We supply wearing parts for the vacuum grippers on robots that take plastic mouldings out of injection moulding machines. We need a suction cup for medium-sized mouldings, sold bare to fit the holders that users already have.

1. Volume: 100,000 a year.
2. Load: 0.4 kg per cup in a level lift at 0.6 bar below atmosphere, with a holding force at least four times the weight.
3. Sticking parts: the cup must stand a straight pull of 25 N without tearing or leaving its holder.
4. Uneven work: take up 8 mm of height difference, and slopes of 15 degrees in any direction. It must return to shape by itself when air is let in.
5. Landing area: the smooth spots on the mouldings are 36 mm across. The robot sets down within 1.5 mm of their centre.
6. Height: at most 26 mm below the holder's washer, so that the gripper fits between the open mould halves.
7. Mass: at most 5 g, as many cups ride on one fast arm.
8. Holder: a hollow M6 x 1 screw with a 3 mm bore and a head 12 mm across and 3 mm thick. It goes in from the work side. The washer above the cup is 18 mm across with a 10 mm bore. All air leaves through the screw.
9. Thin work: some jobs carry film or thin sheet. It must not be sucked into the cup or shut off the vacuum.
10. Environment: -10 to 70 °C, with mould oil on the work.
11. Service: users change the cup at the gripper with hand tools.

The maker is a general rubber firm with compression, transfer and injection presses from 50 to 300 t, extrusion, die cutting, rubber-to-metal bonding and a toolroom. It buys in compounds, turned and pressed metal parts, and standard mould parts.

**Design reasoning**

**What the cup has to do**

The weight is 0.4 × 9.81 = 3.9 N, so the cup must hold 15.7 N. The same wall has to hold that force, fold up under vacuum and spring back. Stiffness is therefore limited from both sides. Heights below are measured from the work face, z = 0.

**Lip size and number of folds**

1. *The lip is 30 mm across.* Vacuum pulls on the bellows over a circle about midway between throat and crest. With a 14 mm throat and a 24.4 mm crest, that circle is 19.2 mm across, or 290 mm². At 0.06 MPa it gives 17.4 N, which is 4.4 times the weight. A 25 mm cup of the same proportions gives 12 N, only 3.1 times.
   The landing spot sets the upper limit. Pressed fully flat, the lip could spread to 32.3 mm, and 3 mm of placing error makes 35.3 mm. A 33 mm lip would overrun the 36 mm spot.

2. *One full fold stands above the lip, 1.5 folds in all.* The cup is 24.5 mm high. A second full fold adds about 9 mm and makes it 33.5 mm, over the 26 mm limit.

**A fold that shuts and springs back**

3. *The flanks lie at 47 degrees to the work.* Inside the fold they stand about 8.3 mm apart at the throat's edge. The lip flattens by another 2.5 mm, so there is room for about 10.8 mm of travel. The flanks bend as they close, though, and meet sooner. At 40 degrees they would stand 6.3 mm apart, with room for 8.8 mm, and I estimate that they would meet between 7 and 8 mm, short of the 8 mm needed. That loss of up to 1.8 mm grows with the gap to 1.8 × 8.3 / 6.3 = 2.4 mm, which leaves at least 8.4 mm. The back of the lip stays at 40 degrees, as a steeper one would thicken the lip.

4. *The fold wall is 1.2 mm.* With flanks at 40 degrees I estimate 8.4 N to shut the cup. The force grows with the gap to be closed, so at 47 degrees it is 8.4 × 8.3 / 6.3 = 11 N. Vacuum gives 17.4 N, so 6.4 N is left to lift the work. Bending stiffness rises with the cube of the wall: at 1.5 mm the spring would take about 21.5 N, and the vacuum could not shut the cup at all. The wall must also be even all round, or the cup leans as it shuts.

5. *The bends are rounded.* Crest and waist have 0.8 mm radii outside, the corners of the chamber have 0.5 mm, and the neck runs into the fold with 0.5 mm. These rings act as hinges, and a sharp corner there would start a tear.

**Sealing on the work, and carrying film**

6. *The lip thins toward its edge.* It ends 0.5 mm thick, with a flat land 0.4 mm wide that touches first. A thinner edge would follow texture better, but it would be hard to fill with rubber.

7. *Eight ribs stand round the throat.* Each is 1.4 mm wide, and its face is 2.5 mm behind the lip's edge. They stop the lip from closing flat, and the gaps of at least 4.5 mm between them let vacuum reach the lip's underside there. A smooth band about 4.8 mm wide remains outside the ribs as the seal. A cross over the throat would support film better, but it would block the holder's screw.

**Gripping the holder's screw**

8. *The top wall is the seal.* It is 5 mm thick, and the screw squeezes it by 10 to 20%, or 0.5 to 1 mm. A 2 mm wall would allow only 0.2 to 0.4 mm, and the moulding tolerance of 0.2 mm could use up half of that or more. The 6 mm hole only centres the cup.

9. *The neck is 17 mm across, inside the 18 mm washer.* A 12 mm counterbore takes the screw's head and leaves a 2.5 mm wall round it. The head ends at z = 16.5, above the fold's chamber, which begins at about z = 16. The 14 mm throat passes the head with 1 mm to spare all round.

10. *There is no metal ring in the top wall.* A steel ring 16 mm across, 7 mm inside and 1.5 mm thick would add about 1.6 g net and bring the cup to between 5.2 and 5.5 g. The wide screw head spreads the load without it.

**Rubber and mould**

11. *The material is black nitrile rubber, 55 Shore A.* It bears oil and covers -10 to 70 °C. Silicone stands more heat, which isn't needed here, but it tears more easily and is weaker against oil.

12. *The cup is transfer moulded in 25 impressions.* The year needs 4,000 heats. At about 8 minutes each that is some 530 press hours, well within one press. Injection would be quicker, but this volume doesn't need it. In compression moulding, the thickness of the flash would alter the cup's height, and the flowing blank could push the core off centre.

What the mould asks of the shape:
- The parting lines are rings, with no lengthwise seam across the lip. A 0.15 mm bead marks one on the neck, 1.8 mm below the top, and a 0.1 mm bead marks one on the crest.
- The gate is a thin ring at the upper edge of the hole. Its scar lies inside the washer's 10 mm bore, clear of the seal.
- Rubber flows from the thick neck to the lip all round, so no knit line forms.
- The core is 21.3 mm across inside the fold and comes out through the 14 mm throat, which stretches by half.

**Making**

1. Lay one blank in the pot, close the press and cure at about 170 °C for five minutes.
2. Lift off the pot and neck plates, which tears the gates. Draw the warm cups up out of the waist plate on their loose cores, with the lips folding through its 17 mm bore, and blow them off the cores.
3. Freeze and blast off the flash.
4. Inspect every lip for nicks.

Nothing is bought in for the cup except the compound.

**Fitting and changing**

1. Check the lip and fold for cuts.
2. Pass the screw up through the throat until its head seats.
3. Lay the washer on the neck.
4. Drive the screw into the holder until the washer and head both touch the top wall, then half a turn to one turn more. That gives the squeeze of 0.5 to 1 mm.
5. Try the vacuum on a smooth plate.

The cup has no hose of its own. Air leaves through the screw's 3 mm bore to the holder's tube.

**Check against the brief**

1. Volume: met, at about 530 press hours a year.
2. Load: met by calculation, with 17.4 N or 4.4 times the weight. While shut, the cup lifts only about 6.4 N, 1.6 times the weight. A hard upward start will pull the fold open before the cup lets go. At four times the weight the fold has opened until its spring takes only 17.4 − 15.7 = 1.7 N, and the cup still holds.
3. 25 N pull: to be tested. The thinnest ring of the fold is about 62 mm², and its wall slopes at 47 degrees, so the direct stress is 25 / (62 × 0.73) = 0.55 MPa. That is low for nitrile, but bending and any nick add to it. To leave the holder, the top wall would have to pull over the screw's head. The shear there is only 25 / (π × 12 × 5) = 0.13 MPa, and the same test must show that it stays on.
4. Height and slope: 8 mm on level work isn't shown yet, as the estimated 8.4 mm of travel has only 5% to spare. It is to be tested, and if the first cups fall short, the flanks must be steeper. A 15 degree slope moves the lip's edge by 3.9 mm, which is within the travel, but the seal on it is to be tested too. It may leave only 4.5 mm for height, so the full 8 mm on such a slope is missed. That would take about 12 mm of travel: do you need both at once? The return to shape needs the same test; the estimated 11 N of spring force is there to do it.
5. Landing area: met, 35.3 mm at worst.
6. Height: met, 24.5 mm.
7. Mass: met. About 3.25 cm³ of rubber at 1.1 to 1.2 g/cm³ is 3.6 to 3.9 g.
8. Holder: the sizes fit, as in decisions 8 and 9. The seal is to be tested, as the washer's 10 mm bore and the 12 mm head leave a ring only 1 mm wide where they face each other.
9. Thin work: missed with very soft film, otherwise to be tested. The ribs carry film round the throat, but a 15 mm circle inside them is open, and very soft film will dome into it. Such jobs need a removable grid across the throat, put in after the screw; its hold and its mass, at most 1.1 g, have to be worked out.
10. Environment: nitrile suits the oil and the temperature range. Lifting at -10 °C is to be tested, as the rubber stiffens in the cold and the spring then takes more of the vacuum's force.
11. Service: met, with one screw, which a hand tool reaches through the 14 mm throat.

The mould carries the other risks. The 50% stretch over the core, drawing the lip through the waist plate and filling the 0.5 mm edge are all unproven. The first heats should include short shots.

The grid is not yet in the model that follows. It holds up only the cup's use on very soft film.

design.py (build123d, millimetres) builds the pieces and their assembly, and ends with product, the parts list, where each made piece names the folder of its shop programs. Its other words: bodies: what moves as one, the first standing still; order: each copy with the way it comes from, and how far; show: about six seconds of the product at work; stands: false if it is held, hung or bolted down; mounted: what a wall, door or bench holds; part_of: the larger machine; limbs: a latch, tab or flap that bends as part of its piece; yearly: how many are made in a year; spec: the ratings, loads, sizes and flows of such a product; tools: tool points with their payload.

FILE: design.py
"""Bellows vacuum suction cup, 30 mm, 1.5 folds: one moulding of black nitrile rubber, 55 Shore A.

It is sold bare. The holder, its hollow M6 screw and the washer belong to the robot's gripper.
"""

from math import cos, degrees, radians, sin, tan

from build123d import *


# Overall
HEIGHT = 24.5
COLLAPSED_HEIGHT = 16.5  # under vacuum
LIP_D = 30

# Neck: the holder's hollow screw squeezes the top wall by 10 to 20% against a washer, and its head seals on the seat
NECK_D = 17
NECK_H = 9.5
NECK_EDGE_R = 1.8
HOLE_D = 6  # plain, size for size on the M6 x 1 hollow screw; it centres the cup and is no seal, so the gate lies on its upper edge
TOP_WALL = 5
HEAD_SEAT_D = 12  # counterbore for the screw's 12 x 3 head
SEAM_R = 0.15  # bead round the neck, where the mould's pot plate parts

# Fold: hinge and return spring in one
FOLD_D = 24.4
FLANK_ANGLE = 47  # both flanks, from the work face
BEND_R = 0.8  # outside of crest and waist
ROOT_R = 0.5  # blend from the neck into the fold
CREST_SEAM_R = 0.1  # fine seam round the crest, where the mould's neck and waist plates part
FOLD_WALL = 1.2
INNER_R = 0.5  # corners inside the bellows
TILT = 15  # degrees each way between neck and lip

# Lip: it thins from the throat to the edge, and its smooth outer band seals on the work
THROAT_D = 14  # passes the screw's head
THROAT_Z = 4.3
LIP_EDGE = 0.5
LIP_LAND = 0.4  # flat ring that meets the work first
LIP_ANGLE = 40  # back of the lip, from the work face

# Ribs: they carry thin work, and the gaps between them keep the vacuum on the flattened lip
RIB_COUNT = 8
RIB_W = 1.4
RIB_SETBACK = 2.5  # their faces, behind the lip's edge
RIB_NOSE_D = 15
RIB_NOSE_R = 0.5
RIB_END_D = 22  # this end and the root lie within the lip's wall
RIB_ROOT_Z = 5

# Places that follow from the sizes; the radii are those of the corners before they are rounded
SLOPE = tan(radians(FLANK_ANGLE))
SINE = sin(radians(FLANK_ANGLE))
LIP_SLOPE = tan(radians(LIP_ANGLE))
SEAM_Z = HEIGHT - NECK_EDGE_R
SEAT_Z = HEIGHT - TOP_WALL
ROOT_Z = HEIGHT - NECK_H
CREST_R = FOLD_D / 2 + BEND_R * (1 / SINE - 1)
CREST_Z = ROOT_Z - (CREST_R - NECK_D / 2) * SLOPE
WAIST_R = (LIP_EDGE + LIP_D / 2 * LIP_SLOPE - CREST_Z + CREST_R * SLOPE) / (SLOPE + LIP_SLOPE)
WAIST_Z = LIP_EDGE + (LIP_D / 2 - WAIST_R) * LIP_SLOPE
CHAMBER_R = CREST_R - FOLD_WALL / SINE
CHAMBER_TOP_Z = CREST_Z + (CHAMBER_R - HEAD_SEAT_D / 2) * SLOPE
CHAMBER_BOTTOM_Z = CREST_Z - (CHAMBER_R - THROAT_D / 2) * SLOPE

# Motion: all of it is elastic. The lip flattens until the ribs touch, at about 2 N; then the fold shuts, at about 11 N.
STROKE = HEIGHT - COLLAPSED_HEIGHT
WAIST_HALF = BEND_R * cos(radians(LIP_ANGLE))
STROKE_ARM = 573

VACUUM_BAR = 0.6
PAYLOAD_KG = 0.4
PULL_OFF_N = 25  # from a smooth plate; it runs from the lip through the fold to the screw's head


def corners(sketch, *points):
    """The vertices of a sketch that lie at the given (radius, height) points."""
    return [sketch.vertices().sort_by_distance((r, z, 0))[0] for r, z in points]


def lift(mm):
    """The value of "stroke" at which the lip has risen so far toward the neck."""
    return round(degrees(mm / STROKE_ARM), 2)


def make_suction_cup():
    # One rib: a round-nosed wedge whose flat face runs out into the cone of the lip
    with BuildPart() as rib:
        with BuildSketch(Plane.XZ):
            Polygon((RIB_NOSE_D / 2, RIB_SETBACK), (RIB_END_D / 2, RIB_SETBACK), (RIB_NOSE_D / 2, RIB_ROOT_Z), align=None)
        extrude(amount=RIB_W / 2, both=True)
        fillet(rib.edges().filter_by(Axis.Z), RIB_NOSE_R)

    top_edge, root, crest, waist = (NECK_D / 2, HEIGHT), (NECK_D / 2, ROOT_Z), (CREST_R, CREST_Z), (WAIST_R, WAIST_Z)
    chamber = [(THROAT_D / 2, CHAMBER_BOTTOM_Z), (CHAMBER_R, CREST_Z), (HEAD_SEAT_D / 2, CHAMBER_TOP_Z)]
    with BuildPart() as cup:
        # Wall: down the outside from the hole to the lip, and back up the inside
        with BuildSketch(Plane.XZ) as wall:
            with BuildLine():
                Polyline(
                    (HOLE_D / 2, HEIGHT), top_edge, root,  # neck
                    crest, waist,  # fold
                    (LIP_D / 2, LIP_EDGE), (LIP_D / 2, 0), (LIP_D / 2 - LIP_LAND, 0),  # lip
                    (THROAT_D / 2, THROAT_Z), *chamber,  # throat and bellows chamber
                    (HEAD_SEAT_D / 2, SEAT_Z), (HOLE_D / 2, SEAT_Z),  # seat of the screw's head
                    close=True,
                )
            make_face()
            fillet(corners(wall, top_edge), NECK_EDGE_R)
            fillet(corners(wall, root), ROOT_R)
            fillet(corners(wall, crest, waist), BEND_R)
            fillet(corners(wall, *chamber), INNER_R)
            with Locations((NECK_D / 2, SEAM_Z)):
                Circle(SEAM_R)
            with Locations((FOLD_D / 2, CREST_Z)):
                Circle(CREST_SEAM_R)
        revolve(axis=Axis.Z)

        # Ribs, evenly spaced round the throat
        with PolarLocations(0, RIB_COUNT, start_angle=180 / RIB_COUNT):
            add(rib.part)
    return cup.part


if __name__ == "__main__":
    suction_cup = make_suction_cup()
    assembly = Compound(children=[
        Location((0, 0, 0)) * suction_cup,  # Suction cup-1
    ])

product = {
    "name": "Bellows vacuum suction cup, 30 mm, 1.5 folds",
    "yearly": 100000,
    "part_of": "vacuum gripper of a take-out robot",
    "stands": False,  # in use; off the robot it rests on its lip
    "mounted": ["Suction cup-1"],  # it hangs by its top wall from the holder
    "pieces": {"Suction cup": {"folder": "suction_cup", "material": "rubber NBR", "finish": "black rubber"}},
    "bodies": {"cup": ["Suction cup-1"]},
    "limbs": [
        {"name": "tilt", "of": "Suction cup-1", "box": [[-LIP_D, -LIP_D, WAIST_Z + WAIST_HALF], [LIP_D, LIP_D, HEIGHT + 1]],
         "at": [0, 0, WAIST_Z], "axis": [0, 1, 0], "range": [-TILT, TILT]},
        {"name": "stroke", "of": "Suction cup-1", "box": [[-LIP_D, -LIP_D, -1], [LIP_D, LIP_D, WAIST_Z - WAIST_HALF]],
         "at": [STROKE_ARM, 0, WAIST_Z], "axis": [0, 1, 0], "range": [0, lift(STROKE)]},
    ],
    # No drives, cables or sensors: the robot's ejector draws the air out through the mounting hole
    "tools": [{"on": "Suction cup-1", "at": [0, 0, 0], "payload_kg": PAYLOAD_KG}],
    "order": [{"put": ["Suction cup-1"]}],
    "show": [
        {"move": {"stroke": lift(0.45 * STROKE)}, "seconds": 0.8},
        {"move": {"tilt": 0.8 * TILT}, "seconds": 0.8},  # the bellows suits itself to a slope
        {"move": {"tilt": -0.8 * TILT}, "seconds": 1.4},
        {"move": {"tilt": 0}, "seconds": 0.8},
        {"move": {"stroke": lift(0.85 * STROKE)}, "seconds": 0.6},
        {"move": {"stroke": lift(0.85 * STROKE)}, "seconds": 1},  # the work is carried
        {"move": {"stroke": 0}, "seconds": 0.6},  # air in: the rubber springs back
    ],
    "spec": {
        "size": [LIP_D, LIP_D, HEIGHT],
        "grams": 3.6,
        "celsius": [-10, 70],
        "loads": [{"on": "Suction cup-1", "newtons": PULL_OFF_N, "way": [0, 0, -1], "at": [0, 0, 0]}],
        "flows": [{"of": "air", "bar": -VACUUM_BAR, "in": [0, 0, 1], "out": [0, 0, HEIGHT - 1], "bore": 3}],  # the screw's bore
    },
}
